We want to build a small tethered underwater ROV for fire and police water-rescue teams. They have to find a person in dark water, take hold of an arm or leg while watching the video, and bring them to the surface on the tether. It carries the multibeam sonar we already buy (100 x 74 x 215 mm, 1.95 kg) and our locator beacon (56 mm across, 77 mm high). Figure on 60 a year. It's a premium tool and reliability comes before price, but it still has to make sense at that number.

Two people carry it from a van, so keep it under 20 kg. With the tether and any loose tooling off, it goes in a 600 x 350 x 450 mm crate, and it should stand by itself on the quay. It works to 150 m in fresh and salt water and lives in the van at -5 to 50 C. I want 75 N of push ahead and 25 N up and sideways. The camera needs a clear view from 60 degrees up to 60 degrees down. The gripper takes limbs 40 to 100 mm thick, holds a person who weighs 8 kg under water, keeps hold if the power fails, lets go on command and mustn't cut skin. Crews will haul hard: take the tether's full 980 N working pull.

The console and tether stay as they are: 350 V DC, 700 W at most for the vehicle, with the safety switch and insulation monitor on shore. The tether is 8.9 mm thick and ends in an M22 x 1.5 plug. If power is lost with nothing in the gripper, the vehicle should drift up slowly. Teams should be able to swap a damaged thruster at their own base with hand tools.

## Design

**What decides the design**

At 150 m the water presses with 15 bar (1.5 MPa). The hardest pull from outside is the 980 N haul, far above the 8 kg (78 N) of the person. The vehicle must also weigh almost exactly what it displaces, so every piece counts twice: in air and in water.

**1. A frame that weighs nothing in water**

Two side plates of 12.7 mm HDPE stand 220 mm apart and carry a deck at mid-height. Per square metre, this sheet weighs 12.1 kg and displaces 12.7 kg. Aluminium of 4 mm weighs 10.8 kg but displaces only 4 kg, so it needs 6.8 kg of extra lift. HDPE also takes knocks and doesn't corrode. Painted rigid foam fills the top; the sonar, gripper and trim weights sit low in a skid, which keeps the vehicle upright.

**2. Four thrusters**

Three units can't push sideways and still go ahead, turn and rise. Six angled ones add two motors, drivers and leads. I use two for ahead and turning, one lateral, and one vertical in a 98 mm well through the float. The port propeller is left-handed and the starboard one right-handed, so their torques cancel.

- Each pusher owes 37.5 N. Ideal power in the duct's 0.0044 m2 is 37.5^1.5 / (2 x √(1000 x 0.0044)) = 55 W. The motor gives 0.3 N m at 4,500 rpm, or 141 W, so 39% propeller efficiency is enough.
- A dry motor can would put 15 bar across a turning shaft seal. Mine is full of oil, and a spring-loaded diaphragm keeps the oil 0.15 to 0.45 bar above the water.
- The 50 ml of oil grows by about 1.45 ml at 60 C and shrinks by 1.1 ml at -10 C. The piston allows 5 mm x 330 mm2 = 1.6 ml one way and 9 mm x 330 mm2 = 3 ml the other.

**3. A clear tube across the bow**

A dome needs optical moulding. A plain acrylic tube lies across the bow, and the camera turns about the tube's own axis, so it looks through the same wall at every angle. No moving seal is needed.

- Tube: 160 mm outside, 140 mm inside. Hoop stress at the bore is 2 x 1.5 x 80² / (80² - 70²) = 12.8 MPa.
- A 270 degree servo drives the carrier through 48:32 teeth, which gives 180 degrees. The carrier needs under 0.1 N m (about 0.15 kg, less than 45 mm off the axis); the drive is rated at 0.9 N m.
- The housing stays pumped down to 0.7 bar absolute. Outside air holds each cap on with 0.03 MPa x 15,400 mm2 = 460 N, so no tie rods cross the view.

**4. Electronics sized by the converter**

The 350 V to 28 V converter measures 61 x 57.9 mm, almost 82 mm across its rounded corners, so the aluminium housing has an 87 mm bore. Its wall is 3 mm, stressed to about 24 MPa. The converter sits on a solid end cap with a water-filled recess behind it. If all 112 W between the 700 W input and the 588 W load became heat, the 10 mm of metal would drop about 5 K.

**5. A gripper that locks itself**

A geared motor turns a Tr8 x 1.5 screw. A bronze nut pulls a rod, whose cross pin runs in slots in both jaws. The screw's lead angle is 3.8 degrees, below a friction angle of about 8.5 degrees, so the jaws stay shut without power. A ball screw would need a brake.

- Force: 1.25 N m x 2π / 1.5 mm x 0.28 efficiency = 1,450 N. At 240 rpm the 24 mm stroke takes 4 s.
- The tips open to 119 mm, and the jaws close on 36 mm between the teeth.
- Before friction, the linkage presses with about 200 N on a 100 mm limb and 750 N on a 40 mm one. The pin's distance from the pivot grows as the jaws close, and the leverage with it.
- Two upper tines pass between three lower ones. Their teeth are blunt.
- After a haul, the controller allows double torque for half a second to free the jaws.

**6. The haul bypasses the plastic**

A woven grip takes the tether's pull to a shackle and an M8 eye bolt (140 kg) on an aluminium stern bar. A 6.35 mm aluminium hanger joins that bar to the gripper. Between grip and electrical plug, the tether hangs in a slack bight. Two clamps hold the gripper tube by friction: 980 N / (2 x 0.15 x 4 screws) = 820 N of preload per M5 screw.

**Making 60 a year**

- HDPE frame pieces, feet and the tether block: routed from sheet, with threads cut in jigs.
- Housings, caps, shafts and gripper drive: turned, then milled or drilled where needed.
- Tines, plates and brackets: cut by laser, folded where needed.
- Ducts: 240 identical pieces, moulded in glass-filled nylon in a tool without slides.
- Propellers: 180 right-handed and 60 left-handed, printed in nylon powder, with no tools to buy for either hand.
- Floats: routed foam, painted.
- Bought: motors, servos, camera, converter, sonar, beacon, bearings, seals, connectors, zinc anodes.

**Leads**

Moulded 5 mm leads run between float and plates and down through slots in the deck. Each plug has a locking sleeve. The sockets turn to suit their lead before a jam nut fixes them. Live parts at 350 V stay inside the tether connection and one housing, where a 3.15 A fuse guards the converter; the housing's tube and both caps are earthed.

**Assembly and service**

1. Build and oil-fill the thrusters.
2. Strap the vertical thruster into its mount and screw that under the deck. Add the other mounts, electronics housing, tether socket and stern float. Strap on the other three thrusters and plug in the leads.
3. Add float and beacon, then side plates, camera housing, lamps and bumpers.
4. Fit the stern bar, then the skid with sonar, gripper and feet.
5. Attach the tether, test under pressure and trim in a tank.

To change a thruster, undo the float's four bolts, draw out and unplug the beacon, lift the float off, undo the thruster's plug and open two band clamps. The two rear thrusters then slide out aft and the vertical one lifts out; for the lateral one, its lead clip and the skid come off too.

**Check against the brief**

- Under 20 kg: met, 17.4 kg.
- Crate: met, 545 x 301 x 400 mm over socket, bumpers and beacon, with jaws, feet and tether off.
- 150 m: to be tested. The bought fittings are rated for 30 bar and the tubes are lightly stressed, but the camera caps' 8 mm floor may see 1.24 x 1.5 x (60 / 8)² = 105 MPa, and more at its ports; work that out against the yield of about 240 MPa first.
- -5 to 50 C: met for the thruster oil and for the vacuum, which rises only to about 0.77 bar at 50 C. The rest is to be tested.
- 75 N ahead, 25 N up and sideways: to be tested.
- Camera view: met for the centre line, which clears the float to about 73 degrees up and the skid to about 83 degrees down. At 60 degrees up, a lens that sees more than about 25 degrees above its centre shows the float, as it sits some 50 mm ahead of the tilt axis; then the lens must be narrower or the float cut back.
- Sonar and beacon: carried. The open jaws stand in the port part of the sonar's view. Closed, the upper one drops below the sonar, so the search may have to run that way.
- Limbs of 40 to 100 mm: met, by jaws that span 36 to 119 mm.
- Holding 8 kg: to be tested on wet clothing and skin.
- Holding without power: met by the screw, which locks even at a greased friction of 0.1 (5.7 degrees).
- Letting go after a haul: to be tested.
- Not cutting skin: to be tested. The squeeze on a thin wrist is the concern, since full current would press with 750 N on a 40 mm limb. At 150 m the water adds 1.5 MPa x 177 mm2 = 265 N to the rod's pull, which raises that squeeze to 890 N; the current limit must allow for depth, and doesn't yet. A turn counter on the motor's back end tells the controller how far the jaws have closed, and it cuts the current as they close; how far has to be tested against the hold on 8 kg.
- 980 N haul: to be tested. The hanger's arm is 40 mm high at its slimmest, so plain tension is 4 MPa, but the pull is offset sideways and bends it near the stern. If the arm alone resists that 28 mm offset, it sees another 980 N x 28 mm / 269 mm3 = 102 MPa. Together that is just over half the sheet's yield of about 190 MPa. An arm of 4.76 x 19 mm would see 390 MPa, about twice the yield. The trim weights are sized to allow for the hanger's 0.41 kg.
- 700 W: to be measured. The load of 28 V x 21 A = 588 W needs a converter of at least 84% efficiency. Full thrust (18 A), sonar, beacon, lights and gripper draw about 22 A together, so the controller must cut thrust while the gripper runs.
- Slow rise: to be trimmed. I estimate only 0.4 N of lift in fresh water. At 150 m, a 1% squeeze of the roughly 5.7 litres of foam would take 0.56 N, so measure the foam under pressure and add lift to match. Salt water adds 17.4 kg x 2.5% = 0.44 kg of lift, so two 0.25 kg steel weights must be strapped to the runners; they aren't in the model yet.
- Standing on the quay: met, on two clip-on HDPE feet. The lower jaw hangs 100 mm below the runners and the feet reach 120 mm, so it clears the ground by 20 mm. For the crate, the feet draw off once four clips are pulled, and two hand-drawn pins release the jaws. The gripper's fork then ends level with the runners and may touch a hard floor. The feet add some drag.
- Thruster swap with hand tools: met.
- Existing tether: the socket has its M22 x 1.5 thread and the grip fits 8.9 mm; the pin layout has to be compared.
- Cost at 60 a year: not costed; that must follow before release.

Still open: the vertical thruster sits aft of the centre of mass, so full vertical thrust may pitch the vehicle by an estimated 14 degrees. Its well must move forward, unless the buyer finds that workable.

The hanger, the turn counter and the feet must be tested before release.

design.py (build123d, millimetres) builds the pieces and their assembly, and ends with product, the parts list, where each made piece names the folder of its shop programs. Its other words: bodies: what moves as one, the first standing still; joins: how the copies of a body hold; joints: a tree, each at 0 in the pose drawn; loops: pins that close a linkage; couples: gears, screws, belts and cables; springs: their two ends; cables: drawn only; order: each copy with the way it comes from, and how far; show: about six seconds of the product at work; along: threaded on before the wire is fixed; bends: pressed aside as the other moves; yearly: how many are made in a year; spec: the ratings, loads, sizes and flows of such a product; drives: what moves each axis; tools: tool points with their payload; balances: it walks, flies, swims or balances. Part 1 of 4:

FILE: design.py
"""Tethered search-and-recovery ROV: four thrusters, a tilting camera, and a skid with sonar and limb grabber.

The bow is -y and port is +x. Heights count from the middle of the side plates."""
import math
from collections import defaultdict

from build123d import *


PITCH = {2: 0.4, 3: 0.5, 4: 0.7, 5: 0.8, 6: 1, 8: 1.25}
CLEAR = {2: 2.4, 3: 3.4, 4: 4.5, 5: 5.5, 6: 6.6}
SIDES = (-1, 1)  # starboard, port

# Frame
SHEET, INSIDE, EDGE_R = 12.7, 110, 2  # polyethylene sheet, half the gap between the plates, rounded edges
OUTSIDE = INSIDE + SHEET
HALF_L, HALF_H, NOSE_R = 265, 127, 115
DECK_Z, DECK_FRONT, DECK_REAR = 12, -62, 262
DECK_TOP, DECK_UNDER = DECK_Z + SHEET / 2, DECK_Z - SHEET / 2
DECK_SCREWS, DECK_SINK, DECK_POCKET = (8, 125, 232), 3.5, 6
LOW_Z, BEAM_SCREWS = -115, (-100, -74)  # the row of screws along the foot of the plates
STERN_Y, STERN_W, STERN_SCREWS, STERN_ANODE = 168, 25.4, (-6.5, 6.5), -20
BUMPER_T, BUMPER_W, BUMPER_SEAT, BUMPER_SCREWS = 19.05, 28, 8, (-192, -128)
CLIP_AT, LAMP_CLIP_AT, CLIP_REACH, CLIP_T = (-27, 64), (-106, 103), 10.5, 1.2
FITTING_T, FITTING_UP, FITTING_SCREW, FITTING_H = 19.05, 17, 18, 38
FITTING_D, FITTING_PITCH, FITTING_OUT, FITTING_NUT = 22, 1.5, 18, 5  # M22 x 1.5 tether socket: no other plug fits it
SHACKLE_D, SHACKLE_R, SHACKLE_BOW, SHACKLE_PIN, ROPE_D = 6, 9, 34.5, 55.5, 4  # from the eye bolt's seat
STROP, STOCKING = [(-10, 304, -160), (-73, 322, -216)], [(-172, 330, -290), (-299, 330, -316)]  # the cable grip's leg, and where it holds the tether

# Float and beacon
FLOAT_W, FLOAT_TOP, FLOAT_R, FLOAT_BOLTS = 176, 126, 5, [(-42, -18), (42, -18), (-66, 92), (66, 92)]
WELL_Y, WELL_D, NOTCH_Y, NOTCH_W, NOTCH_H, NOTCH_R = 52, 98, 204, 56, 41, 12  # the vertical thruster's well, the notch for the tether
STERN_FLOAT, STERN_FLOAT_Y, STERN_FLOAT_BOLTS = (216, 126, 17), 182, [(-70, 226), (70, 226)]  # levels the vehicle with its skid
BEACON_Y, BEACON_D, BEACON_SEAT, BEACON_SUNK, COLLAR_T = -57, 56, 56.5, 44, 7.94
BEACON_WELL, BEACON_WELL_L = 38, 29  # room under the beacon for its plug
WASHER_T, WASHER_SEAT, WASHER_SINK, PLUG_WAY = 1.6, 31, 0.6, 25  # M6 washers, their recess in the float, a hole that passes a moulded plug

# Skid
SKID_FOOT, TAB_T, TAB_Y, TAB_SPAN, TAB_DROP = -241, 6.35, (-145, 122), 15, 33
ROD_D, ROD_Y, ROD_Z = 9.525, (-148, 140), -205
WEIGHT, WEIGHT_AT, WEIGHT_SCREW = (48, 22.225, 6.35), (95, -230), 15
FOOT_L, FOOT_TOP, FOOT_BAR, FOOT_LEG, FOOT_PINS = 120, -212, (-269, -247), 16, [(-140, -225), (150, -225)]  # clip-on feet hold the open jaws clear of the ground
SKID_FLOAT_T, SKID_FLOAT_Y, SKID_FLOAT_Z, SKID_FLOAT_BOLT, SKID_FLOAT_NECK = 34, (-104, 172), (-217, -160), -87, 25  # carries the grabber's weight
SONAR_AT, SONAR_L, SONAR_H, SONAR_SCREWS = (-42, -165), 215, 74, [(x, y) for x in (-28, 28) for y in (25, 93)]

# Lamps: z looks ahead, from the face under the window
LAMP_Y, LAMP_Z, LAMP_D, LAMP_L, LAMP_FLAT, LAMP_SCREWS = -231, 82, 30, 50, 14.2, (-16, -28)
LAMP_THREAD, LAMP_RECESS, BEZEL_D, BEZEL_THREAD, WINDOW_D, WINDOW_T = 25, 4, 28, (-7.5, -1.2), 23.5, 4

# Ports of the pressure housings
PORT_D, PORT_PITCH, PORT_L = 11.11, 1.27, 8  # 7/16-20 UNF, the thread of small bulkhead connectors; the water presses them home
GLAND_D, GLAND_PITCH, GLAND_L, GLAND_H = 8, 1, 16, 16  # M8 x 1 penetrators
FLANGE_D, FLANGE_T, FACE_RING, FACE_GROOVE = 18, 2.5, 12, (2, 1.15)  # each fitting seals on the cap's turned face by a 12 x 1.5 ring in its flange
BARREL_D, BARREL, MATING_D, MATING_L = 12, (5.5, 13.5), 8, 6  # M12 x 1 for the locking sleeve; a plug comes off in 6 of the 7.5 mm to the side plate
JAM_T = 2  # sockets and whip gland turn in their ports' fittings on a seal of their own, until a jam nut locks them
SLEEVE_RIM = BARREL[0] + JAM_T + 0.5
PLUG_UP, BOOT_L, LEAD_D, WHIP_BOOT_L, WHIP_D, TETHER_D = 22, 16, 5, 11, 7, 8.9
ANODE_STUD, PROBE = 6, (10, 3.5, 2.5)
GROOVE = {1.5: (2, 1.25), 2: (2.65, 1.5), 3: (4, 2.4)}  # O-ring cord: width and depth of its groove
SPIGOT, SPIGOT_RING, SPIGOT_SCREW, SLIP = 15, 11.3, 4.5, 0.06  # caps of thrusters and grabber
RELIEF, RELIEF_L, RELIEF_CONE = 1.4, 7, 2  # their bores are wider than the free ring until it has passed the screw holes

# Thruster: z points at the propeller, from the can's mouth
THRUSTER_X, THRUSTER_Y, THRUSTER_Z, LATERAL_X, LATERAL_Y, VERTICAL_Z = 59, 154, -60, 50, -18, 62
CAN_D, CAN_BORE, CAN_L, BULKHEAD = 47, 41, 102, (-59, -50.5)
STATOR_D, STATOR_L, STATOR_Z, STATOR_BORE, ROTOR_BORE = 40, 25, -45, 25.5, 10
BEARING_ID, BEARING_OD, BEARING_W, BEARING_SPLIT = 8, 19, 6, 11.5  # 698
JOURNAL, SEAT_D, SEAL_TRACK = BEARING_ID + 0.005, BEARING_OD - 0.005, BEARING_ID - 0.03  # k5, M7
SEAL_D, SEAL_W, NOSE_L, TAIL_L, END_FLOAT, OIL_PLUG_L, DRIVE_PIN_SEAT = 22, 7, 22, 19, 0.2, 10, 2.97
NOSE_SCREWS, TAIL_SCREWS, OIL_TURNS, PORT_R = (45, 135, 225, 315), (90, 270), (55, -55), 15
# Compensator, from the tail cap's shoulder: a rolling diaphragm of 330 mm2, whose spring keeps the oil 0.15 to 0.45 bar over the water.
# Oil is pumped in at the valve, tail up, until it leaves the bleed screw clear; with that shut, 3 ml more set the piston as drawn.
# From there 1.6 ml can come in (at 60 C the 50 ml of oil need 1.45) and 3 ml go out (-10 C takes 1.1; the rest is for air and weeping).
CYLINDER_X, CYLINDER_D, CUP_D, CUP_FLOOR, CUP_VENT, OIL_WAY, BEAD_Z, CLOTH_T = -5.5, 22, 28, 2.5, 10, 9, 2, 0.4
PISTON_D, PISTON_L, PISTON_Z, PISTON_CROWN, PISTON_TRAVEL = 19, 11, -8, 1.7, (-5, 9)
CYLINDER_END, CUP_Z = PISTON_Z + PISTON_L + CLOTH_T + PISTON_TRAVEL[1], PISTON_Z + PISTON_TRAVEL[0] - CUP_FLOOR
SPRING_D, SPRING_WIRE, SPRING_COILS, SPRING_FREE, SPRING_Z = 15, 1, 4.5, 31, CUP_Z + CUP_FLOOR - 1
SPRING_L = PISTON_Z + PISTON_L - PISTON_CROWN - SPRING_Z
CIRCLIP_D, CIRCLIP_T, CIRCLIP_GROOVE = 29.4, 1.2, 1.3  # DIN 472
PROP_D, PROP_Z, HUB_D, HUB_L, PROP_PITCH, BLADES, DRIVE_PIN_Z = 76, 24, 22, 20, 68, 3, 26.5
DUCT_D, DUCT_Z, DUCT_L, THROAT_Z, DUCT_HUB_D, DUCT_HUB, STRUTS = 95, 18, 36, 29, 54, (-12, 4), 4
SADDLE_T, SADDLE_L, SADDLE_R, SADDLE_Z, SADDLE_SCREW = 15.88, 50.8, 6, -62, 15  # a fin that stands edge-on to the jet
BRIDGE_H, BRIDGE_REACH, BRIDGE_DROP, BRIDGE_SCREWS = 44.45, 88, 21, (57, 81)  # the vertical thruster's fin, under the deck
KEEL_H, KEEL_R = BRIDGE_H, DECK_UNDER - STERN_FLOAT[2] - THRUSTER_Z  # the stern float is deeper between the ducts, and follows their round
BAND_W, BAND_T, BAND_R, BAND_Z = 9, 0.7, 28.5, (-10, 10)  # two band clamps draw the can into its fin
BOARD_T, SPACER, DRIVER_SPACER, DRIVER_D, DRIVER_FLAT, DRIVER_HOLES = 1.6, 5, 3, 40, 17, [(0, 15), (0, -15)]
DRIVER_IN, DRIVER_OUT, DRIVER_TURN, PHASE_R = (14, 0), (-13.6, 0), 90, 16.5  # sockets of lead and motor; the phases pass the board's flat

# Camera housing: places count from the tilt axis
CAM_Y, CAM_Z, TUBE_D, TUBE_BORE, TUBE_L = -148, -4, 160, 140, 140
CAP_D, CAP_T, CAP_WALL, CAP_SPIGOT, CAP_RINGS, CAP_POCKET = 165, 14, 8, 15, (-4, -10.5), 120
CAP_PORTS, CAP_SCREW, RIM_R = [(-24, 34), (24, 34), (0, -36)], 68, 64
CAP_X = TUBE_L / 2 + CAP_T
MOUNT_L, MOUNT_T, MOUNT_SEAT = 164, 15.88, 16
PLATE_T, PLATE_R = 3.04, 68.5
PLATE_X = TUBE_L / 2 - CAP_SPIGOT - PLATE_T
RIM_SCREWS, CAP_ANODE = [(0, RIM_R), (RIM_R, 0), (0, -RIM_R)], (0, -66)
BOARD_PLATE_R, CHASSIS_ROD_D, CHASSIS_THREAD, CHASSIS_RODS, WIRE_WAY = 59, 7.938, 11, [(30, 43), (30, -43)], (10, 45)  # the whole chassis hangs on the port cap
CARRIER_T, CARRIER_W, CARRIER_H, CARRIER_AHEAD, BEND_R = PLATE_T, 90, 56, 30, 3.2
AXLE_D, AXLE_L, AXLE_FLANGE, AXLE_SCREW, AXLE_FLAT, BUSH_D = 10, 22.8, 3, 10.5, 4.4, 14
BUSH_FLANGE, BUSH_PRESS, AXLE_PLAY, LINER_D = 1.5, 0.1, 0.4, 5.5  # a bush's bore closes by its press
TILT_MODULE, TILT_TEETH, TILT_FACE, GEAR_Z, GEAR_HUB = 1, (48, 32), (5, 6), 12.2, 5.6
FOCUS_MODULE, FOCUS_TEETH, FOCUS_FACE, BACKLASH = 0.8, (36, 20), 4.5, 0.06
TILT_CENTRES, FOCUS_CENTRES = TILT_MODULE * sum(TILT_TEETH) / 2, FOCUS_MODULE * sum(FOCUS_TEETH) / 2
LENS_X, LENS_D, RING_D, CAMERA, CAMERA_SCREW, ARRAY_X, ARRAY_SCREW = 2, 18, 22, (30, 30, 26), 12, -23, 15
CAMERA_BOARD, CAMERA_BOARD_Y, CAMERA_BOARD_HOLES = (36, 72), 28, [(x, y) for x in (-14, 14) for y in (-32, 32)]
CAMERA_JACKS = {"lead": (14.4, -20.5), "port lamp": (14.4, -9.4), "starboard lamp": (14.4, -2.3), "tilt": (14.2, 22.5),
                "carrier": (-14.4, -16), "leak": (-14.4, 13), "depth": (-14.4, 22.3)}
# Servos: case length and width, ears, pitch of their holes along and across, hole, case above and below the ears,
# axis from the end, collar and its height, spline and its height, screw
TILT_SERVO = dict(l=40.4, w=20, ears=54.5, hx=49.5, hy=10, hole=4.4, up=10, down=26.7, ax=10.1, boss=13, bh=1.6, spline=5.9, sh=3.8, screw=3)
FOCUS_SERVO = dict(l=22.8, w=12.2, ears=32.3, hx=27.8, hy=0, hole=2.2, up=6.8, down=15.9, ax=6.1, boss=11.6, bh=4, spline=4.8, sh=3, screw=2)
EAR_T, SPLINE_BITE = 2.5, 0.1

# Electronics housing, under the float's tail
POD_Y, POD_D, POD_BORE, POD_L = 170, 93, 87, 128
RIB_BORE, RIB_Z, RIB_STUD = 71, (31, 37), (0, -38.8)  # a ring inside the tube carries its earth stud
LID_D, LID_T, LID_FLAT, LID_SPIGOT, LID_RINGS, LID_POCKET = 96, 12, 47, 16, (-5, -11.5), 77
POD_Z = DECK_TOP - DECK_POCKET + LID_FLAT
LEAD_PORTS = {"beacon": (0, 32), "camera": (24, 21), "port": (-30, 11), "vertical": (32, 0), "sonar": (-30, -11), "grabber": (24, -21)}
POWER_PORTS = {"tether": (24, -24), "vacuum": (-24, -24), "starboard": (-24, 24), "lateral": (24, 24)}
BRICK, BRICK_HOLES = (61, 57.9, 12.7), (50.8, 48.3)  # half-brick converter, DOSA outline
COOLING_D, COOLING_L, WIRE_HOLE = 40, 18, 8
TRAY_L, TRAY_W, TRAY_NECK, TRAY_DROP, FOOT_W, FOOT_H, FOOT_SCREWS = 90, 72, 16, 10, 36, 24, [(-10, 6), (10, 6)]
MAIN_BOARD, MAIN_BOARD_Y, MAIN_BOARD_HOLES = (72, 72), 53, [(x, y) for x in (-31, 31) for y in (-31, 31)]
MAIN_JACKS = {"power": (0, 29), "starboard": (18, 29), "lateral": (-18, 29), "port": (-18, -29), "vertical": (18, -29), "camera": (0, -29),
              "sonar": (-31, -16), "beacon": (-31, 18), "grabber": (31, -20), "modem": (31, 13), "leak": (31, -6)}
MODEM, MODEM_Y, MODEM_SCREWS, FUSE, FUSE_SCREW = (40, 60, 12), 46, [(-14, -8), (14, 8)], (28, 10, 12), (10, 83)
CLEAT_W, CLEAT_L, CLEAT_SCREW, CLEAT_OUT = 28, 24, 7, 16  # the angles that hold it to the deck
EARTH_STUDS = {-1: (-18, -32, -LID_SPIGOT), 1: (0, -17, 0)}  # inside the caps; each stud's thread and seat are masked from the anodising

# Grabber: z points at the jaws, from their pivot
GRAB_AT, GRAB_DIP = (45, -164, -226), 14
GRAB_D, GRAB_BORE, GRAB_L, HEAD_L, GRAB_WALL = 38.1, 33, 234, 73, (-172, -145)
GRAB_TAIL, GRAB_TAIL_SCREWS, GRAB_CLAMPS, CLAMP_T, CLAMP_H, CLAMP_SCREW, SPLIT = 12, (60, 180, 300), (-110, -160), 12.7, 25.9, 25.5, 0.5
HANGER_T, HANGER_R, HANGER_LIP, HANGER_Y, HANGER_BOLTS = 6.35, 10, 46, (-160, -60), [(45, -146), (45, -76)]
TIE_BOLTS = [(37, STERN_Y), (51, STERN_Y)]  # the hanger's tail takes a hauled load straight to the stern bar
HANGER_X, BEAM_UNDER = GRAB_AT[0] - CLAMP_H - HANGER_T, LOW_Z - SHEET / 2
PUSH_D, PUSH_END, PUSH_RINGS, CLEVIS_W, CLEVIS_END, NUT_Z = 15, -105, (-73.5, -81.5), 5.4, -45, (-117, -92)
PUSH_THREAD_D, PUSH_THREAD, NUT_D, NUT_KEY_Z = 14, 12, 19, -97.5  # M14 x 1 passes clear inside the seals; a screw through the nut's wall keys it to the rod
KEY_HOLE_D, KEY_HOLE_Z = 4, NUT_KEY_Z - 0.25  # the nut is run home, then backed off by up to half a turn until its key finds the rod's cross hole
LEAD_SCREW, LEAD_PITCH, SCREW_TIP, SCREW_RELIEF, SET_SCREW_Z, COVER_T = 8, 1.5, -103, -142, -163.5, 7  # Tr8 x 1.5
THRUST_D, THRUST_W, THRUST_SEAT, THRUST_PLAY = 21, 4, -151, 0.1  # a needle thrust bearing AXK 0821 on each side of the screw's collar
COLLAR_Z = (GRAB_WALL[0] + THRUST_W + THRUST_PLAY, THRUST_SEAT - THRUST_W)
MOTOR_D, MOTOR_L, MOTOR_PCD, MOTOR_PILOT, MOTOR_SHAFT, MOTOR_SHAFT_L, MOTOR_Z = 32, 101, 26, 16.4, 6, 20, GRAB_WALL[0] - COVER_T  # its last 8 mm are the turn counter
PIN_D, PIN_BACK, STROKE, SLOT_OFFSET, HEEL_R = 8, 18, 24, 15.5, 12  # the drive pin, behind the pivot with the jaws open; they swing 38 degrees and close on 36 mm
SLOT_ANGLE = math.degrees(math.asin(SLOT_OFFSET / PIN_BACK))
TINE_T, TINE_PITCH, JAW_OPENING, TINE_REACH, TINE_BOLTS = 4.76, 20.5, 119, 132, [(35, 59), (86, 88)]
TEETH = [((90, 25), 56, 102, 48, 5), ((91, 37), 44, 60, 30, 3)]  # blunt, along belly and hook: centre, radius, first angle, arc, count
JAW_W, CHEEK, FORK_END, HEAD_CHAMFER = 2 * TINE_PITCH + TINE_T, (12.85, 17.65), -57, 3

UP, DOWN = (Align.CENTER, Align.CENTER, Align.MIN), (Align.CENTER, Align.CENTER, Align.MAX)


# ---------------------------------------------------------------- sketches and cutters

def outline(*corners):
    """A polygon. A third number rounds that corner, or chamfers it if it is negative."""
    with BuildSketch() as sketch:
        Polygon(*[c[:2] for c in corners], align=None)
        for x, y, size in (c for c in corners if len(c) > 2):
            (fillet if size > 0 else chamfer)(sketch.vertices().sort_by_distance((x, y, 0))[0], abs(size))
    return sketch.sketch


def turned(*corners):
    """The half section of a round piece, from corners (diameter, z)."""
    return Plane.XZ * outline(*[(c[0] / 2, *c[1:]) for c in corners])


def polar(r, angle):
    return r * math.cos(math.radians(angle)), r * math.sin(math.radians(angle))


def frame(origin, z, x):
    return Location(Plane(origin, x_dir=x, z_dir=z))


def radial(r, z, angles):
    """Places round a cylinder that look outward."""
    return [frame((*polar(r, a), z), (*polar(1, a), 0), (0, 0, 1)) for a in angles]


def tap_drill(d, depth, pitch=None):
    """Size and depth of the hole that is drilled for a blind thread."""
    pitch = pitch or PITCH[d]
    return round(d - pitch + 0.02, 1), depth + 2 * pitch


def tapped(d, depth, pitch=None):
    """The room of a blind tapped hole under z = 0, with its drill's point."""
    core, deep = tap_drill(d, depth, pitch)
    with BuildPart() as hole:
        revolve(turned((0, 1), (d, 1), (d, -depth), (core, -depth), (core, -deep), (0, -deep - 0.3 * core)), Axis.Z)
    return hole.part


def ring_groove(bore, cord, z):
    """The section of an O-ring's groove in a spigot that enters this bore."""
    width, depth = GROOVE[cord]
    return turned((bore - 2 * depth, z - width / 2), (bore, z - width / 2), (bore, z + width / 2), (bore - 2 * depth, z + width / 2))


def mouth(bore, z, inward):
    """Corners of a bore that takes a cap, from its mouth at z inward."""
    return [(bore + RELIEF, z, -0.4), (bore + RELIEF, z + inward * RELIEF_L), (bore, z + inward * (RELIEF_L + RELIEF_CONE))]


def spigot(bore, z, inward):
    """Corners of a cap's stepped spigot, from its shoulder at z inward."""
    land, wide = z + inward * RELIEF_L, bore + RELIEF - 2 * SLIP
    return [(wide, z), (wide, land), (bore - SLIP, land + inward), (bore - SLIP, z + inward * SPIGOT, -0.7)]


def gear_outline(module, teeth):
    """Involute teeth of 20 degrees, the first on +x."""
    pitch_r = module * teeth / 2
    base, root, tip = pitch_r * math.cos(math.radians(20)), pitch_r - 1.25 * module, pitch_r + module
    roll = lambda r: math.tan(math.acos(base / r)) - math.acos(base / r)
    start = max(base, root)
    flank = [(r, math.degrees((math.pi * module / 2 - BACKLASH) / (2 * pitch_r) + roll(pitch_r) - roll(r))) for r in (start, (start + tip) / 2, tip)]
    with BuildSketch() as sketch:
        with BuildLine():
            for k in range(teeth):
                turn = 360 * k / teeth
                for side in SIDES:
                    ThreePointArc(*[polar(r, turn + side * a) for r, a in flank])
                    if start > root:
                        Line(polar(root, turn + side * flank[0][1]), polar(start, turn + side * flank[0][1]))
                RadiusArc(polar(tip, turn - flank[2][1]), polar(tip, turn + flank[2][1]), -tip)
                RadiusArc(polar(root, turn + flank[0][1]), polar(root, turn + 360 / teeth - flank[0][1]), -root)
        make_face()
    return sketch.sketch


def rims(part):
    """The edges of a flat piece's two broad faces."""
    levels = part.edges().group_by(Axis.Z)
    return levels[0] + levels[-1]


def ear_holes(servo):
    return sorted({(servo["ax"] - servo["l"] / 2 + a * servo["hx"] / 2, b * servo["hy"] / 2 + 0.0) for a in SIDES for b in SIDES})


GRABBER = frame(GRAB_AT, (0, *polar(-1, GRAB_DIP)), (1, 0, 0))
TAB_SCREWS = [(-TAB_SPAN, 0), (TAB_SPAN, 0), (0, -TAB_DROP)]
SADDLE_HOLES = [(s * THRUSTER_X, THRUSTER_Y + SADDLE_Z + t * SADDLE_SCREW) for s in SIDES for t in SIDES]
SADDLE_HOLES += [(LATERAL_X + SADDLE_Z + t * SADDLE_SCREW, LATERAL_Y) for t in SIDES]
BRIDGE_HOLES = [(0, WELL_Y + y) for y in BRIDGE_SCREWS]
SKID_FLOAT_HOLE = (INSIDE - SKID_FLOAT_T / 2, SKID_FLOAT_BOLT)
BEACON_PORT = frame((0, BEACON_Y, FLOAT_TOP - BEACON_SUNK), (0, 0, -1), (1, 0, 0))
POD_HOLES = [(s * (POD_L / 2 + LID_T + CLEAT_OUT), POD_Y + t * CLEAT_SCREW) for s in SIDES for t in SIDES]
FITTING_HOLES = [(s * FITTING_SCREW, DECK_REAR - FITTING_T / 2) for s in SIDES]
CLAMP_HOLES = [tuple((GRABBER * Pos(0, s * CLAMP_SCREW, z)).position)[1:] for z in GRAB_CLAMPS for s in SIDES]


# ---------------------------------------------------------------- frame

def make_side_plate():
    with BuildPart() as plate:
        with BuildSketch():
            add(outline((-HALF_L, -HALF_H, NOSE_R), (200, -HALF_H, 12), (HALF_L, 30, 120), (HALF_L, HALF_H, 68), (-HALF_L, HALF_H, NOSE_R)))
            for side in SIDES:  # windows over and under the camera mount
                add(outline((-231, CAM_Z + side * 12, 6), (-78, CAM_Z + side * 12, 6), (-78, CAM_Z + side * 86, 62), (-231, CAM_Z + side * 86, 55 + side * 11)), mode=Mode.SUBTRACT)
            add(outline((-56, -101, 22), (158, -101, 22), (200, 1, 10), (-56, 1, 10)), mode=Mode.SUBTRACT)  # thruster window
            with Locations((12, 97)):
                SlotOverall(156, 24, mode=Mode.SUBTRACT)  # hand hold
        extrude(amount=SHEET)
        fillet(rims(plate), EDGE_R)
        with Locations(*[(y, DECK_Z) for y in DECK_SCREWS], *[(y, LOW_Z) for y in BEAM_SCREWS], *[(STERN_Y + y, LOW_Z) for y in STERN_SCREWS]):
            Hole(CLEAR[5] / 2)
        with Locations(*[(y, CAM_Z) for y in BUMPER_SCREWS], *[(y + s * TAB_SPAN, LOW_Z) for y in TAB_Y for s in SIDES]):
            Hole(CLEAR[6] / 2)
        with Locations(CLIP_AT, LAMP_CLIP_AT, *[(LAMP_Y - z, LAMP_Z) for z in LAMP_SCREWS]):
            Hole(CLEAR[4] / 2)
    return plate.part


def make_deck():
    with BuildPart() as deck:
        with BuildSketch():
            add(outline((-INSIDE, DECK_FRONT, 3), (INSIDE, DECK_FRONT, 3), (INSIDE, DECK_REAR, 16), (-INSIDE, DECK_REAR, 16)))
            with Locations((0, WELL_Y)):
                Circle(WELL_D / 2, mode=Mode.SUBTRACT)
            with Locations(*[(s * 95, 63) for s in SIDES]):
                SlotOverall(98, 18, rotation=90, mode=Mode.SUBTRACT)  # ways for the leads
            with Locations((-95, -33)):
                SlotOverall(30, 18, rotation=90, mode=Mode.SUBTRACT)
        extrude(amount=SHEET)
        with BuildSketch(Plane.XY.offset(SHEET)):
            with Locations((0, POD_Y)):
                RectangleRounded(POD_L + 2 * LID_T + 6, 60, 8)  # bed of the electronics housing
        extrude(amount=-DECK_POCKET, mode=Mode.SUBTRACT)
        with Locations(*[(x, y, SHEET) for x, y in SADDLE_HOLES + BRIDGE_HOLES]):
            CounterBoreHole(CLEAR[5] / 2, 5.5, DECK_SINK)
        for size, spots in ((5, POD_HOLES + STERN_FLOAT_BOLTS), (CLEAR[5], FITTING_HOLES), (6, FLOAT_BOLTS)):
            with Locations(*spots):
                Hole(size / 2)
        with Locations(*[frame((s * INSIDE, y, SHEET / 2), (s, 0, 0), (0, 1, 0)) for s in SIDES for y in DECK_SCREWS]):
            add(tapped(5, 19), mode=Mode.SUBTRACT)
    return deck.part


def make_bumper():
    with BuildPart() as bumper:
        extrude(outline((0, -258, 3), (BUMPER_W, -258, 18), (BUMPER_W, -112, 30), (0, -84, 3)), BUMPER_T / 2, both=True)
        fillet(rims(bumper), EDGE_R)
        with Locations(*[frame((BUMPER_W, y, 0), (1, 0, 0), (0, 1, 0)) for y in BUMPER_SCREWS]):
            CounterBoreHole(CLEAR[6] / 2, 5.5, BUMPER_W - BUMPER_SEAT)
    return bumper.part


def make_camera_mount():
    width = INSIDE - CAP_X
    with BuildPart() as mount:
        Box(MOUNT_L, MOUNT_T, width, align=UP)
        with Locations(*[(s * CAP_SCREW, 0, width) for s in SIDES]):
            CounterBoreHole(CLEAR[5] / 2, 4.75, width - MOUNT_SEAT)
        with Locations(*[(y - CAM_Y, 0, width) for y in BUMPER_SCREWS]):
            add(tapped(6, 16), mode=Mode.SUBTRACT)
    return mount.part


def make_float():
    crown = CAP_D / 2 + 2  # it follows the camera housing
    with BuildPart() as block:
        with BuildSketch(Plane.YZ) as side:
            add(outline((-176, CAM_Z + crown, 10), (CAM_Y, CAM_Z + crown), (CAM_Y, DECK_TOP), (DECK_REAR, DECK_TOP, 14), (DECK_REAR, FLOAT_TOP, 68), (-176, FLOAT_TOP, 28)))
            with Locations((CAM_Y, CAM_Z)):
                Circle(crown, mode=Mode.SUBTRACT)
            with Locations((POD_Y, POD_Z / 2)):
                SlotCenterToCenter(POD_Z, LID_D + 1, rotation=90, mode=Mode.SUBTRACT)  # arch over the electronics housing
            fillet(side.vertices().group_by(Axis.Y)[0].sort_by(Axis.X)[:3], 7)
        extrude(amount=FLOAT_W / 2, both=True)
        ends = block.edges().group_by(Axis.X)
        fillet(ends[0] + ends[-1], FLOAT_R)
        with BuildSketch(Plane.XY.offset(FLOAT_TOP)):
            with Locations((0, WELL_Y)):
                Circle(WELL_D / 2)
            with Locations(*FLOAT_BOLTS):
                Circle(4)
        extrude(amount=-FLOAT_TOP, mode=Mode.SUBTRACT)
        with BuildSketch(Pos(0, NOTCH_Y + 40, DECK_TOP)):
            RectangleRounded(NOTCH_W, 80, NOTCH_R)
        extrude(amount=NOTCH_H, mode=Mode.SUBTRACT)
        with Locations(*[(x, y, FLOAT_TOP) for x, y in FLOAT_BOLTS[2:]]):
            Hole(WASHER_SEAT / 2, WASHER_SINK)
        with Locations((0, BEACON_Y, FLOAT_TOP)):
            Hole(BEACON_SEAT / 2, BEACON_SUNK)
            Hole(BEACON_WELL / 2, BEACON_SUNK + BEACON_WELL_L)
        with Locations(frame((0, BEACON_Y, FLOAT_TOP - BEACON_SUNK - BEACON_WELL_L / 2 - 1), (1, 0, 0), (0, 1, 0))):
            Cylinder(PLUG_WAY / 2, FLOAT_W, align=UP, mode=Mode.SUBTRACT)  # way for the beacon's lead
    return block.part


def make_stern_float():
    with BuildPart() as slab:
        with BuildSketch(Pos(0, STERN_FLOAT_Y)):
            RectangleRounded(*STERN_FLOAT[:2], 8)
            with Locations((0, WELL_Y - STERN_FLOAT_Y)):
                RectangleRounded(SADDLE_T + 6, 2 * BRIDGE_REACH + 6, 6, mode=Mode.SUBTRACT)  # clears the well bridge
        extrude(amount=-KEEL_H)
        with BuildSketch(Plane.XZ):
            with Locations(*[(s * (THRUSTER_X + INSIDE) / 2, THRUSTER_Z - DECK_UNDER) for s in SIDES]):
                SlotCenterToCenter(INSIDE - THRUSTER_X, 2 * KEEL_R)  # room for each duct and its water
        extrude(amount=-HALF_L, mode=Mode.SUBTRACT)
        with Locations(*STERN_FLOAT_BOLTS):
            Hole(CLEAR[5] / 2)
    return slab.part


def make_beacon_collar():
    x, y = FLOAT_BOLTS[1]
    with BuildPart() as collar:
        with BuildSketch():
            add(outline((-30, BEACON_Y - 35, 24), (30, BEACON_Y - 35, 24), (x + 15, y + 11, 11), (-x - 15, y + 11, 11)))
            with Locations((0, BEACON_Y)):
                Circle(BEACON_D / 2 - 1.7, mode=Mode.SUBTRACT)
        extrude(amount=COLLAR_T)
        with Locations(*FLOAT_BOLTS[:2]):
            Hole(CLEAR[6] / 2)
    return collar.part


def make_stern_bar():
    with BuildPart() as bar:
        Box(2 * INSIDE, STERN_W, SHEET)
        with Locations(*[frame((s * INSIDE, y, 0), (s, 0, 0), (0, 1, 0)) for s in SIDES for y in STERN_SCREWS]):
            add(tapped(5, 14), mode=Mode.SUBTRACT)
        with Locations(frame((0, STERN_W / 2, 0), (0, 1, 0), (1, 0, 0))):
            add(tapped(8, 15), mode=Mode.SUBTRACT)  # the tether's eye bolt
        with Locations(*[(x, 0) for x, _ in TIE_BOLTS]):
            Hole(3)
        with Locations((STERN_ANODE, 0)):
            Hole(2.5)
    return bar.part


def make_tether_block():
    with BuildPart() as block:
        extrude(outline((-25, 0), (25, 0), (25, FITTING_H, 16), (-25, FITTING_H, 16)), FITTING_T)
        with Locations((0, FITTING_UP)):
            Hole(FITTING_D / 2 + 0.15)
        with Locations(*[frame((s * FITTING_SCREW, 0, FITTING_T / 2), (0, -1, 0), (1, 0, 0)) for s in SIDES]):
            add(tapped(5, 14), mode=Mode.SUBTRACT)
    return block.part


# ---------------------------------------------------------------- skid

def make_skid_side():
    with BuildPart() as side:
        with BuildSketch():
            add(outline((-166, SKID_FOOT, 24), (166, SKID_FOOT, 14), (196, -HALF_H, 3), (100, -HALF_H, 3), (100, -160, 8), (-124, -160, 8), (-124, -HALF_H, 3), (-166, -HALF_H, 3)))
            with Locations((-12, -199)):
                RectangleRounded(224, 26, 8, mode=Mode.SUBTRACT)
        extrude(amount=SHEET)
        fillet(rims(side), EDGE_R)
        with Locations(*FOOT_PINS):
            Hole(PIN_D / 2 + 0.1)
        with Locations(*[(y, LOW_Z - TAB_DROP) for y in TAB_Y]):
            Hole(CLEAR[6] / 2)
        with Locations(*[(y, ROD_Z) for y in ROD_Y], *[(WEIGHT_AT[0] + s * WEIGHT_SCREW, WEIGHT_AT[1]) for s in SIDES]):
            Hole(CLEAR[5] / 2)
    return side.part


def make_skid_tab():
    with BuildPart() as tab:
        extrude(outline((-8, -TAB_DROP - 10, 9), (8, -TAB_DROP - 10, 9), (TAB_SPAN + 15, 10, 9), (-TAB_SPAN - 15, 10, 9)), TAB_T)
        with Locations(*TAB_SCREWS):
            Hole(3)
    return tab.part


def make_foot():
    """One for each runner: two legs, and a bar that passes under the trim weight."""
    end, (low, high) = SKID_FOOT - FOOT_L, FOOT_BAR
    (a, b), (c, d) = [(y - FOOT_LEG, y + FOOT_LEG) for y, _ in FOOT_PINS]
    with BuildPart() as foot:
        extrude(outline((a, end, 8), (b, end, 8), (b, low, 8), (c, low, 8), (c, end, 8), (d, end, 8),
                        (d, FOOT_TOP, 8), (c, FOOT_TOP, 8), (c, high, 8), (b, high, 8), (b, FOOT_TOP, 8), (a, FOOT_TOP, 8)), SHEET)
        fillet(rims(foot), EDGE_R)
        with Locations(*FOOT_PINS):
            Hole(PIN_D / 2 + 0.1)
    return foot.part


def make_skid_float():
    (front, rear), (low, high), neck = SKID_FLOAT_Y, SKID_FLOAT_Z, BEAM_UNDER - SKID_FLOAT_NECK
    with BuildPart() as block:
        extrude(outline((front, neck, 2), (-64, neck, 15), (5, low, 30), (rear, low, 5), (rear, high, 5), (0, high, 30), (-45, BEAM_UNDER, 20), (front, BEAM_UNDER, 5)), SKID_FLOAT_T)
        with Locations((ROD_Y[1], ROD_Z)):
            Hole(5)  # the rear rod runs through it
        with Locations(frame((SKID_FLOAT_BOLT, low, SKID_FLOAT_T / 2), (0, -1, 0), (1, 0, 0))):
            Hole(4)
    return block.part


def tapped_rod(d, length, screw, depth):
    with BuildPart() as rod:
        Cylinder(d / 2, length, align=UP)
        with Locations(Pos(0, 0, length), Rot(180, 0, 0)):
            add(tapped(screw, depth), mode=Mode.SUBTRACT)
    return rod.part


def make_front_rod():
    return tapped_rod(ROD_D, INSIDE + HANGER_X, 5, 14)


def make_rear_rod():
    return tapped_rod(ROD_D, 2 * INSIDE, 5, 14)


def make_trim_weight():
    with BuildPart() as weight:
        Box(*WEIGHT, align=UP)
        with Locations(*[(s * WEIGHT_SCREW, 0) for s in SIDES]):
            Hole(2.5)
    return weight.part


# ---------------------------------------------------------------- lamps

def make_lamp_body():
    with BuildPart() as body:
        revolve(turned((LEAD_D, -LAMP_L), (LAMP_D, -LAMP_L, -3), (LAMP_D, -9), (23.4, -9), (23.4, -7), (LAMP_THREAD, -7), (LAMP_THREAD, -1.15, -0.6),
                       (19, -1.15), (19, 0), (16, 0), (16, -LAMP_RECESS), (LEAD_D, -LAMP_RECESS)), Axis.Z)
        with Locations((LAMP_FLAT + 2, 0, -9)):
            Box(4, LAMP_D, LAMP_L, align=DOWN, mode=Mode.SUBTRACT)  # lies on the side plate
        with Locations(*[radial(LAMP_FLAT, z, [0])[0] for z in LAMP_SCREWS]):
            add(tapped(4, 8), mode=Mode.SUBTRACT)
        with Locations(Pos(0, 0, -LAMP_L) * Rot(180, 0, 0)):
            add(tapped(GLAND_D, GLAND_L + 1.5, GLAND_PITCH), mode=Mode.SUBTRACT)
    return body.part


def make_lamp_bezel():
    bore, (rim, relief) = LAMP_THREAD - 1, BEZEL_THREAD
    with BuildPart() as bezel:
        revolve(turned((LAMP_THREAD, rim), (BEZEL_D, rim), (BEZEL_D, WINDOW_T + 1.5, -0.8), (20, WINDOW_T + 1.5), (20, WINDOW_T), (bore, WINDOW_T),
                       (bore, 0.8), (LAMP_THREAD + 0.3, 0.8), (LAMP_THREAD + 0.3, relief), (LAMP_THREAD, relief)), Axis.Z)
    return bezel.part


def make_lamp_window():
    with BuildPart() as window:
        Cylinder(WINDOW_D / 2, WINDOW_T, align=UP)
    return window.part


# ---------------------------------------------------------------- thrusters

def make_thruster_can():
    back, front = BULKHEAD
    with BuildPart() as can:
        revolve(turned(*mouth(CAN_BORE, -CAN_L, 1)[::-1], (CAN_D, -CAN_L, -0.3), (CAN_D, 0, -0.3), *mouth(CAN_BORE, 0, -1), (CAN_BORE, -SPIGOT - 1),
                       (STATOR_D + 0.05, -SPIGOT - 2), (STATOR_D + 0.05, STATOR_Z), (38.4, STATOR_Z), (38.4, front), (SEAT_D, front, -0.4), (SEAT_D, front - BEARING_W),
                       (15, front - BEARING_W), (15, back), (CAN_BORE, back)), Axis.Z)
        with Locations(Pos(0, 0, back) * Rot(0, 0, DRIVER_TURN)):
            with Locations((-PHASE_R, 0)):
                Cylinder(2.5, front - back, align=UP, mode=Mode.SUBTRACT)  # the phases and the oil pass here
            with Locations(*DRIVER_HOLES):
                Cylinder(1.5, front - back, align=UP, mode=Mode.SUBTRACT)
        with Locations(*radial(CAN_D / 2, -SPIGOT_SCREW, NOSE_SCREWS), *radial(CAN_D / 2, SPIGOT_SCREW - CAN_L, TAIL_SCREWS)):
            Hole(1.6, 5)
    return can.part


def make_thruster_nose():
    seat = NOSE_L - SEAL_W - 0.5
    with BuildPart() as nose:
        revolve(turned((22, -SPIGOT, -0.3), *spigot(CAN_BORE, 0, -1)[::-1], (CAN_D, 0), (CAN_D, 8, 14), (27, NOSE_L), (SEAL_D, NOSE_L, -0.5),
                       (SEAL_D, seat), (15, seat), (15, BEARING_W), (SEAT_D, BEARING_W), (SEAT_D, 0, -0.4), (22, 0)), Axis.Z)
        revolve(ring_groove(CAN_BORE, 2, -SPIGOT_RING), Axis.Z, mode=Mode.SUBTRACT)
        with Locations(*radial((CAN_BORE + RELIEF) / 2, -SPIGOT_SCREW, NOSE_SCREWS)):
            add(tapped(3, 7.5), mode=Mode.SUBTRACT)
    return nose.part


def make_thruster_tail():
    groove = [(CUP_D, CUP_Z), (CIRCLIP_D, CUP_Z), (CIRCLIP_D, CUP_Z - CIRCLIP_GROOVE), (CUP_D, CUP_Z - CIRCLIP_GROOVE)]
    with BuildPart() as cylinder:
        revolve(turned((0, SPIGOT), (OIL_WAY, SPIGOT), (OIL_WAY, CYLINDER_END), (CYLINDER_D, CYLINDER_END), (CYLINDER_D, BEAD_Z), (CUP_D, BEAD_Z), *groove, (CUP_D, -TAIL_L), (0, -TAIL_L)), Axis.Z)
    with BuildPart() as tail:
        revolve(turned((0, -TAIL_L), (CAN_D, -TAIL_L, 2), (CAN_D, 0), *spigot(CAN_BORE, 0, 1), (0, SPIGOT)), Axis.Z)
        revolve(ring_groove(CAN_BORE, 2, SPIGOT_RING), Axis.Z, mode=Mode.SUBTRACT)
        with Locations((CYLINDER_X, 0)):
            add(cylinder.part, mode=Mode.SUBTRACT)
        with Locations(*radial((CAN_BORE + RELIEF) / 2, SPIGOT_SCREW, TAIL_SCREWS)):
            add(tapped(3, 8.5), mode=Mode.SUBTRACT)
        with Locations(Pos(PORT_R, 0, -TAIL_L) * Rot(180, 0, 0)):
            add(tapped(GLAND_D, GLAND_L + 1.5, GLAND_PITCH), mode=Mode.SUBTRACT)
            Hole(2.5)
        with Locations(*[Pos(*polar(PORT_R, turn), -TAIL_L) * Rot(180, 0, 0) for turn in OIL_TURNS]):
            Hole(2.5, OIL_PLUG_L + 2)  # filler and bleed
            Hole(2.1)
    return tail.part


def make_thruster_shaft():
    front, collar, seat, end = BULKHEAD[1], STATOR_Z + STATOR_L + 2, ROTOR_BORE - 0.03, PROP_Z + HUB_L
    with BuildPart() as shaft:
        revolve(turned((0, front - BEARING_W), (JOURNAL, front - BEARING_W, -0.5), (JOURNAL, front), (seat, front, -0.3), (seat, collar), (12, collar), (12, collar + 3),
                       (10, collar + 3), (10, -END_FLOAT), (JOURNAL, -END_FLOAT), (JOURNAL, BEARING_W + 1), (SEAL_TRACK, BEARING_W + 1.5), (SEAL_TRACK, end - 3, -0.8),
                       (3.8, end - 3), (3.8, end - 1), (5, end - 1), (5, end + 9, -0.6), (0, end + 9)), Axis.Z)
        with Locations(radial(0, DRIVE_PIN_Z, [0])[0]):
            Hole(DRIVE_PIN_SEAT / 2)
    return shaft.part


def make_piston():
    bore, seat = SPRING_D + 0.5, PISTON_L - PISTON_CROWN
    with BuildPart() as piston:
        revolve(turned((0, seat), (bore, seat), (bore, 0), (PISTON_D, 0, -0.3), (PISTON_D, PISTON_L, 1), (0, PISTON_L)), Axis.Z)
    return piston.part


def make_spring_cup():
    rim, stop, seat = BEAD_Z - CLOTH_T, CUP_Z + CUP_FLOOR, SPRING_D + 0.5
    with BuildPart() as cup:  # the diaphragm rolls on its bore, and the step at its rim squeezes the bead
        revolve(turned((CUP_VENT, CUP_Z), (CUP_D - 0.1, CUP_Z), (CUP_D - 0.1, rim - 1.2), (CYLINDER_D + 2.6, rim - 1.2), (CYLINDER_D + 2.6, rim), (CYLINDER_D, rim, 0.5),
                       (CYLINDER_D, stop), (seat, stop), (seat, SPRING_Z), (CUP_VENT, SPRING_Z)), Axis.Z)
    return cup.part


def make_piston_spring():
    return washer(SPRING_D - 2 * SPRING_WIRE, SPRING_D, SPRING_L)


def duct_moulding():
    throat, end, (foot, top) = PROP_D + 2, DUCT_Z + DUCT_L, DUCT_HUB
    with BuildPart() as strut:
        extrude(Plane.XZ * outline((25.5, foot + 2), (DUCT_D / 2 - 1.5, DUCT_Z - 2, 4), (DUCT_D / 2 - 1.3, DUCT_Z + 1), (throat / 2 + 1, THROAT_Z - 3), (throat / 2, THROAT_Z),
                                   (DUCT_HUB_D / 2, top), (25.5, top)), 2, both=True)
        extrude(Plane.YZ * outline((-1, foot), (1, foot), (1.6, THROAT_Z), (-1.6, THROAT_Z)), DUCT_D, mode=Mode.INTERSECT)  # draft
    with BuildPart() as duct:
        revolve(turned((throat, THROAT_Z), (throat + 0.7, DUCT_Z + 4.5, 8), (DUCT_D - 5, DUCT_Z, 4), (DUCT_D, DUCT_Z), (DUCT_D - 0.2, DUCT_Z + 2.8, 1.5),
                       (throat + 8, DUCT_Z + 6.5, 5), (throat + 7, end, 1), (throat + 2, end, 1)), Axis.Z)  # the nozzle, with its bell mouth
        revolve(turned((CAN_D + 0.5, foot), (DUCT_HUB_D - 0.3, foot, 1.5), (DUCT_HUB_D, top), (CAN_D + 0.2, top)), Axis.Z)
        with PolarLocations(0, STRUTS):
            add(strut.part)
    return duct.part


def make_duct():
    with BuildPart() as duct:
        add(duct_moulding())
        with Locations(*radial(DUCT_HUB_D / 2, -SPIGOT_SCREW, NOSE_SCREWS)):
            Hole(CLEAR[3] / 2, 6)
    return duct.part


def make_right_propeller():
    stations = [(8.5, 16, 3.2), (16, 24, 2.8), (24, 30, 2.4), (31, 28, 2), (35, 19, 1.8), (PROP_D / 2 - 0.4, 9, 1.6)]  # radius, chord, thickness
    with BuildPart() as blade:
        for r, chord, thick in stations:
            with BuildSketch(Plane((r, 0, 0), x_dir=(0, 2 * math.pi * r, PROP_PITCH), z_dir=(1, 0, 0))):
                with BuildLine():  # a lens with blunt edges: it works both ways
                    for s in SIDES:
                        ThreePointArc((s * chord / 2, s * 0.45), (0, s * thick / 2), (-s * chord / 2, s * 0.45))
                        Line((-s * chord / 2, s * 0.45), (-s * chord / 2, -s * 0.45))
                make_face()
        loft()
    with BuildPart() as prop:
        revolve(turned((0, 0), (HUB_D, 0), (HUB_D, HUB_L, 2), (0, HUB_L)), Axis.Z)
        with Locations((0, 0, HUB_L / 2 - 0.5)):
            with PolarLocations(0, BLADES, 180 / BLADES):
                add(blade.part)
        Cylinder(BEARING_ID / 2 + 0.1, HUB_L - 2.5, align=UP, mode=Mode.SUBTRACT)
        Hole(CLEAR[5] / 2)
        Box(17, 3.3, DRIVE_PIN_Z + 1.5 - PROP_Z, align=UP, mode=Mode.SUBTRACT)  # takes the drive pin
    return prop.part


def make_left_propeller():
    with BuildPart() as prop:
        add(mirror(make_right_propeller(), Plane.XZ, mode=Mode.PRIVATE))
    return prop.part


def fin(section, reach):
    """A strut along x from a thruster's can, with a cradle for the can and a slot for each band."""
    with BuildPart() as strut:
        extrude(Plane.YZ * section, reach)
        Cylinder(CAN_D / 2, CAN_L, mode=Mode.SUBTRACT)
        with BuildSketch(Plane.XZ):
            with Locations(*[(BAND_R + 2.5, z) for z in BAND_Z]):
                SlotCenterToCenter(BAND_W, 5, rotation=90)
        extrude(amount=SADDLE_T, both=True, mode=Mode.SUBTRACT)
    return strut.part


def make_saddle():
    foot, side, end = DECK_UNDER - THRUSTER_Z, SADDLE_T / 2, SADDLE_L / 2
    with BuildPart() as saddle:
        add(fin(outline((-side, -end, SADDLE_R), (side, -end, SADDLE_R), (side, end, SADDLE_R), (-side, end, SADDLE_R)), foot))
        with Locations(*[radial(foot, s * SADDLE_SCREW, [0])[0] for s in SIDES]):
            add(tapped(5, 17.5), mode=Mode.SUBTRACT)
    return saddle.part


def make_well_bridge():
    side, low = SADDLE_T / 2, BRIDGE_DROP - BRIDGE_H
    with BuildPart() as bridge:
        add(fin(outline((-side, low, SADDLE_R), (side, low, SADDLE_R), (side, BRIDGE_DROP), (-side, BRIDGE_DROP)), BRIDGE_REACH))
        with Locations(*[(x, 0, BRIDGE_DROP) for x in BRIDGE_SCREWS]):
            add(tapped(5, 17.5), mode=Mode.SUBTRACT)
    return bridge.part


# ---------------------------------------------------------------- camera housing

def make_camera_tube():
    with BuildPart() as tube:
        revolve(turned((TUBE_BORE, 0, -1), (TUBE_D, 0, -0.5), (TUBE_D, TUBE_L, -0.5), (TUBE_BORE, TUBE_L, -1)), Axis.Z)
    return tube.part


def make_camera_cap():
    plug, floor = TUBE_BORE - 0.15, CAP_T - CAP_WALL
    with BuildPart() as cap:
        revolve(turned((0, floor), (CAP_POCKET, floor, 3), (CAP_POCKET, -CAP_SPIGOT, -0.4), (plug, -CAP_SPIGOT, -0.8), (plug, 0), (CAP_D, 0), (CAP_D, CAP_T, 6), (0, CAP_T)), Axis.Z)
        for z in CAP_RINGS:
            revolve(ring_groove(TUBE_BORE, 3, z), Axis.Z, mode=Mode.SUBTRACT)
        with Locations(*CAP_PORTS):
            Hole(PORT_D / 2)
        with Locations(*[(s * CAP_SCREW, 0, CAP_T) for s in SIDES], (*CAP_ANODE, CAP_T)):
            add(tapped(5, 10.5), mode=Mode.SUBTRACT)
        with Locations(Pos(0, 0, -CAP_SPIGOT) * Rot(180, 0, 0)):
            with PolarLocations(RIM_R, 4):
                add(tapped(3, 7), mode=Mode.SUBTRACT)
    return cap.part


def tilt_plate(radius):
    """An end plate of the chassis, which carries one bush of the tilt axis."""
    with BuildPart() as plate:
        with BuildSketch() as sketch:
            Circle(radius)
            with Locations((-14, 0)):
                Rectangle(PLATE_R, 3 * PLATE_R, align=(Align.MAX, Align.CENTER), mode=Mode.SUBTRACT)
            fillet(sketch.vertices().group_by(Axis.X)[0], 4)
            with Locations(*[(WIRE_WAY[0], s * WIRE_WAY[1]) for s in SIDES]):
                Circle(8, mode=Mode.SUBTRACT)  # ways for the wires
        extrude(amount=PLATE_T)
        Hole(BUSH_D / 2)
        with Locations(*CHASSIS_RODS):
            Hole(CLEAR[4] / 2)
    return plate.part


TILT_SERVO_AT = Pos(TILT_CENTRES, 0, -EAR_T) * Rot(0, 0, -90)  # on its plate
FOCUS_SERVO_AT = frame((LENS_X + FOCUS_CENTRES, 0, CARRIER_T + EAR_T), (0, 0, -1), (0, 1, 0))  # on the carrier
CAMERA_HOLES = [(LENS_X + a * CAMERA_SCREW, b * CAMERA_SCREW) for a in SIDES for b in SIDES]
ARRAY_HOLES, ARRAY_WIRE = [(ARRAY_X, s * ARRAY_SCREW) for s in SIDES], (ARRAY_X + 6, -22)


def make_servo_plate():
    with BuildPart() as plate:
        add(tilt_plate(PLATE_R))
        with Locations(*RIM_SCREWS):
            Hole(CLEAR[3] / 2)
        with Locations(TILT_SERVO_AT):
            with Locations((TILT_SERVO["ax"] - TILT_SERVO["l"] / 2, 0)):
                Box(TILT_SERVO["l"] + 0.5, TILT_SERVO["w"] + 0.5, 20, mode=Mode.SUBTRACT)
            with Locations(*ear_holes(TILT_SERVO)):
                Hole(1.5)
    return plate.part


def make_board_plate():
    with BuildPart() as plate:
        add(tilt_plate(BOARD_PLATE_R))
        with Locations(*[(CAMERA_BOARD_Y + x, y) for x, y in CAMERA_BOARD_HOLES]):
            Hole(1.5)
    return plate.part


def make_chassis_rod():
    return tapped_rod(CHASSIS_ROD_D, 2 * PLATE_X, 4, CHASSIS_THREAD)


def make_tilt_bush():
    bore, seat = AXLE_D + BUSH_PRESS, BUSH_D + BUSH_PRESS
    with BuildPart() as bush:
        revolve(turned((bore, -BUSH_FLANGE), (18, -BUSH_FLANGE), (18, 0), (seat, 0), (seat, 4, -0.5), (bore, 4)), Axis.Z)
    return bush.part


def make_tilt_axle():
    shoulder = PLATE_X - CARRIER_W / 2 - BUSH_FLANGE - AXLE_PLAY
    with BuildPart() as axle:
        revolve(turned((LINER_D, -CARRIER_T), (AXLE_D, -CARRIER_T, -0.3), (AXLE_D, 0), (28, 0), (28, AXLE_FLANGE, -0.3), (14, AXLE_FLANGE), (14, shoulder),
                       (AXLE_D - 0.06, shoulder), (AXLE_D - 0.06, AXLE_L, -0.5), (LINER_D, AXLE_L)), Axis.Z)
        with Locations((0, AXLE_FLAT + 1, GEAR_Z)):
            Box(AXLE_D, 2, AXLE_L, align=UP, mode=Mode.SUBTRACT)  # for the gear's set screw
        with Locations(*[(0, s * AXLE_SCREW) for s in SIDES]):
            Hole(CLEAR[3] / 2)
    return axle.part

def make_tilt_carrier():
    out, inner, deep, half = CARRIER_W / 2, CARRIER_W / 2 - CARRIER_T, CARRIER_AHEAD + 15, CARRIER_H / 2
    with BuildPart() as carrier:
        extrude(Plane.XZ * outline((-out, 0, BEND_R + CARRIER_T), (out, 0, BEND_R + CARRIER_T), (out, deep), (inner, deep), (inner, CARRIER_T, BEND_R),
                                   (-inner, CARRIER_T, BEND_R), (-inner, deep), (-out, deep)), half, both=True)
        extrude(Plane.YZ * outline((-half, -1), (half, -1), (half, 14, 6), (11, deep, 12), (-11, deep, 12), (-half, 14, 6)), CARRIER_W, both=True, mode=Mode.INTERSECT)
        for size, spots in ((RING_D + 0.5, [(LENS_X, 0)]), (CLEAR[2], CAMERA_HOLES), (3, ARRAY_HOLES), (LINER_D, [ARRAY_WIRE])):
            with Locations(*spots):
                Hole(size / 2)
        with Locations(FOCUS_SERVO_AT):
            with Locations((FOCUS_SERVO["ax"] - FOCUS_SERVO["l"] / 2, 0)):
                Box(FOCUS_SERVO["l"] + 0.5, FOCUS_SERVO["w"] + 0.5, 20, mode=Mode.SUBTRACT)
            with Locations(*ear_holes(FOCUS_SERVO)):
                Hole(1)
        with Locations(frame((0, 0, CARRIER_AHEAD), (1, 0, 0), (0, 1, 0))):
            Hole(AXLE_D / 2 + 0.1)
            with Locations(*[(s * AXLE_SCREW, 0) for s in SIDES]):
                Hole(1.5)
    return carrier.part


def make_tilt_gear():
    with BuildPart() as gear:
        Cylinder(10, GEAR_HUB, align=UP)
        extrude(Pos(0, 0, GEAR_HUB) * gear_outline(TILT_MODULE, TILT_TEETH[0]), TILT_FACE[0])
        Hole(AXLE_D / 2)
        with Locations(*radial(10, GEAR_HUB / 2, [90])):
            Hole(1.5, 8)
    return gear.part


def pinion(module, teeth, face, servo):
    with BuildPart() as gear:
        extrude(gear_outline(module, teeth), face)
        Cylinder((servo["spline"] - SPLINE_BITE) / 2, servo["sh"] - 0.5, align=UP, mode=Mode.SUBTRACT)  # its screw draws it onto the servo's spline, which bites in
        Hole(CLEAR[servo["screw"]] / 2)
    return gear.part


def make_tilt_pinion():
    return pinion(TILT_MODULE, TILT_TEETH[1], TILT_FACE[1], TILT_SERVO)


def make_focus_pinion():
    return pinion(FOCUS_MODULE, FOCUS_TEETH[1], FOCUS_FACE, FOCUS_SERVO)


def make_focus_gear():
    with BuildPart() as gear:
        extrude(gear_outline(FOCUS_MODULE, FOCUS_TEETH[0]), FOCUS_FACE)
        Hole(RING_D / 2 + 0.03)
    return gear.part


def board(size, holes):
    with BuildPart() as bare:
        with BuildSketch():
            RectangleRounded(*size, 2)
            with Locations(*holes):
                Circle(1.6, mode=Mode.SUBTRACT)
        extrude(amount=BOARD_T)
    return bare.part


def make_camera_board():
    return board(CAMERA_BOARD, CAMERA_BOARD_HOLES)


def make_main_board():
    return board(MAIN_BOARD, MAIN_BOARD_HOLES)


def make_driver_board():
    with BuildPart() as bare:
        Cylinder(DRIVER_D / 2, BOARD_T, align=UP)
        with Locations(*DRIVER_HOLES):
            Hole(1.6)
        with Locations((-DRIVER_FLAT - 2, 0)):
            Box(4, DRIVER_D, BOARD_T, align=UP, mode=Mode.SUBTRACT)
    return bare.part


# ---------------------------------------------------------------- electronics housing

def make_electronics_tube():
    near, far = RIB_Z
    with BuildPart() as tube:
        revolve(turned((POD_BORE, 0, -1), (POD_D, 0, -0.3), (POD_D, POD_L, -0.3), (POD_BORE, POD_L, -1), (POD_BORE, far), (RIB_BORE, far, -0.5), (RIB_BORE, near, -0.5), (POD_BORE, near)), Axis.Z)
        with Locations(RIB_STUD):
            Hole(2)
    return tube.part


def pod_cap():
    with BuildPart() as cap:
        revolve(turned((0, -LID_SPIGOT), (POD_BORE - 0.1, -LID_SPIGOT, -0.8), (POD_BORE - 0.1, 0), (LID_D, 0), (LID_D, LID_T, -1), (0, LID_T)), Axis.Z)
        for z in LID_RINGS:
            revolve(ring_groove(POD_BORE, 3, z), Axis.Z, mode=Mode.SUBTRACT)
        with Locations(*radial(LID_FLAT, LID_T / 2, [-90])):  # the foot
            Box(LID_T, LID_D, 5, align=UP, mode=Mode.SUBTRACT)
        with Locations(*[(s * CLEAT_SCREW, DECK_TOP + CLEAT_OUT - POD_Z, LID_T) for s in SIDES]):
            add(tapped(4, 6.5), mode=Mode.SUBTRACT)
    return cap.part


BRICK_SCREWS = [tuple((Rot(0, 0, 45) * Pos(a * BRICK_HOLES[0] / 2, b * BRICK_HOLES[1] / 2)).position)[:2] for a in SIDES for b in SIDES]


def make_power_cap():
    with BuildPart() as cap:
        add(pod_cap())
        with Locations(*[(x, y, LID_T) for x, y in POWER_PORTS.values()]):
            add(tapped(PORT_D, PORT_L + 2, PORT_PITCH), mode=Mode.SUBTRACT)
            Hole(WIRE_HOLE / 2)
        with Locations((0, 0, LID_T)):
            Hole(COOLING_D / 2, COOLING_L)  # brings the water near the converter
        with Locations(*[Pos(x, y, -LID_SPIGOT) * Rot(180, 0, 0) for x, y in BRICK_SCREWS]):
            add(tapped(3, 8.5), mode=Mode.SUBTRACT)
        with Locations(Pos(EARTH_STUDS[-1]) * Rot(180, 0, 0)):
            add(tapped(4, 7.5), mode=Mode.SUBTRACT)
    return cap.part


def make_connector_cap():
    with BuildPart() as cap:
        add(pod_cap())
        with Locations(*LEAD_PORTS.values()):
            Hole(PORT_D / 2)
        with Locations((0, 0, LID_T)):
            add(tapped(5, ANODE_STUD + 1.3), mode=Mode.SUBTRACT)
        Cylinder(LID_POCKET / 2, LID_SPIGOT, align=DOWN, mode=Mode.SUBTRACT)
        with Locations(*[Pos(x, y) * Rot(180, 0, 0) for x, y in FOOT_SCREWS]):
            add(tapped(3, 6.5), mode=Mode.SUBTRACT)
        with Locations(Pos(EARTH_STUDS[1]) * Rot(180, 0, 0)):
            add(tapped(4, 7.5), mode=Mode.SUBTRACT)
    return cap.part


def angle_section(length, height):
    """Sheet that lies along y, with a flange bent up at y = 0."""
    return Plane.YZ * outline((0, 0, BEND_R + CARRIER_T), (length, 0), (length, CARRIER_T), (CARRIER_T, CARRIER_T, BEND_R), (CARRIER_T, height), (0, height))


def make_housing_cleat():
    with BuildPart() as cleat:
        extrude(angle_section(CLEAT_L, CLEAT_L), CLEAT_W / 2, both=True)
        for side in SIDES:
            with Locations((side * CLEAT_SCREW, CLEAT_OUT)):
                Hole(CLEAR[5] / 2)
            with Locations(frame((side * CLEAT_SCREW, 0, CLEAT_OUT), (0, 1, 0), (1, 0, 0))):
                Hole(CLEAR[4] / 2)
    return cleat.part
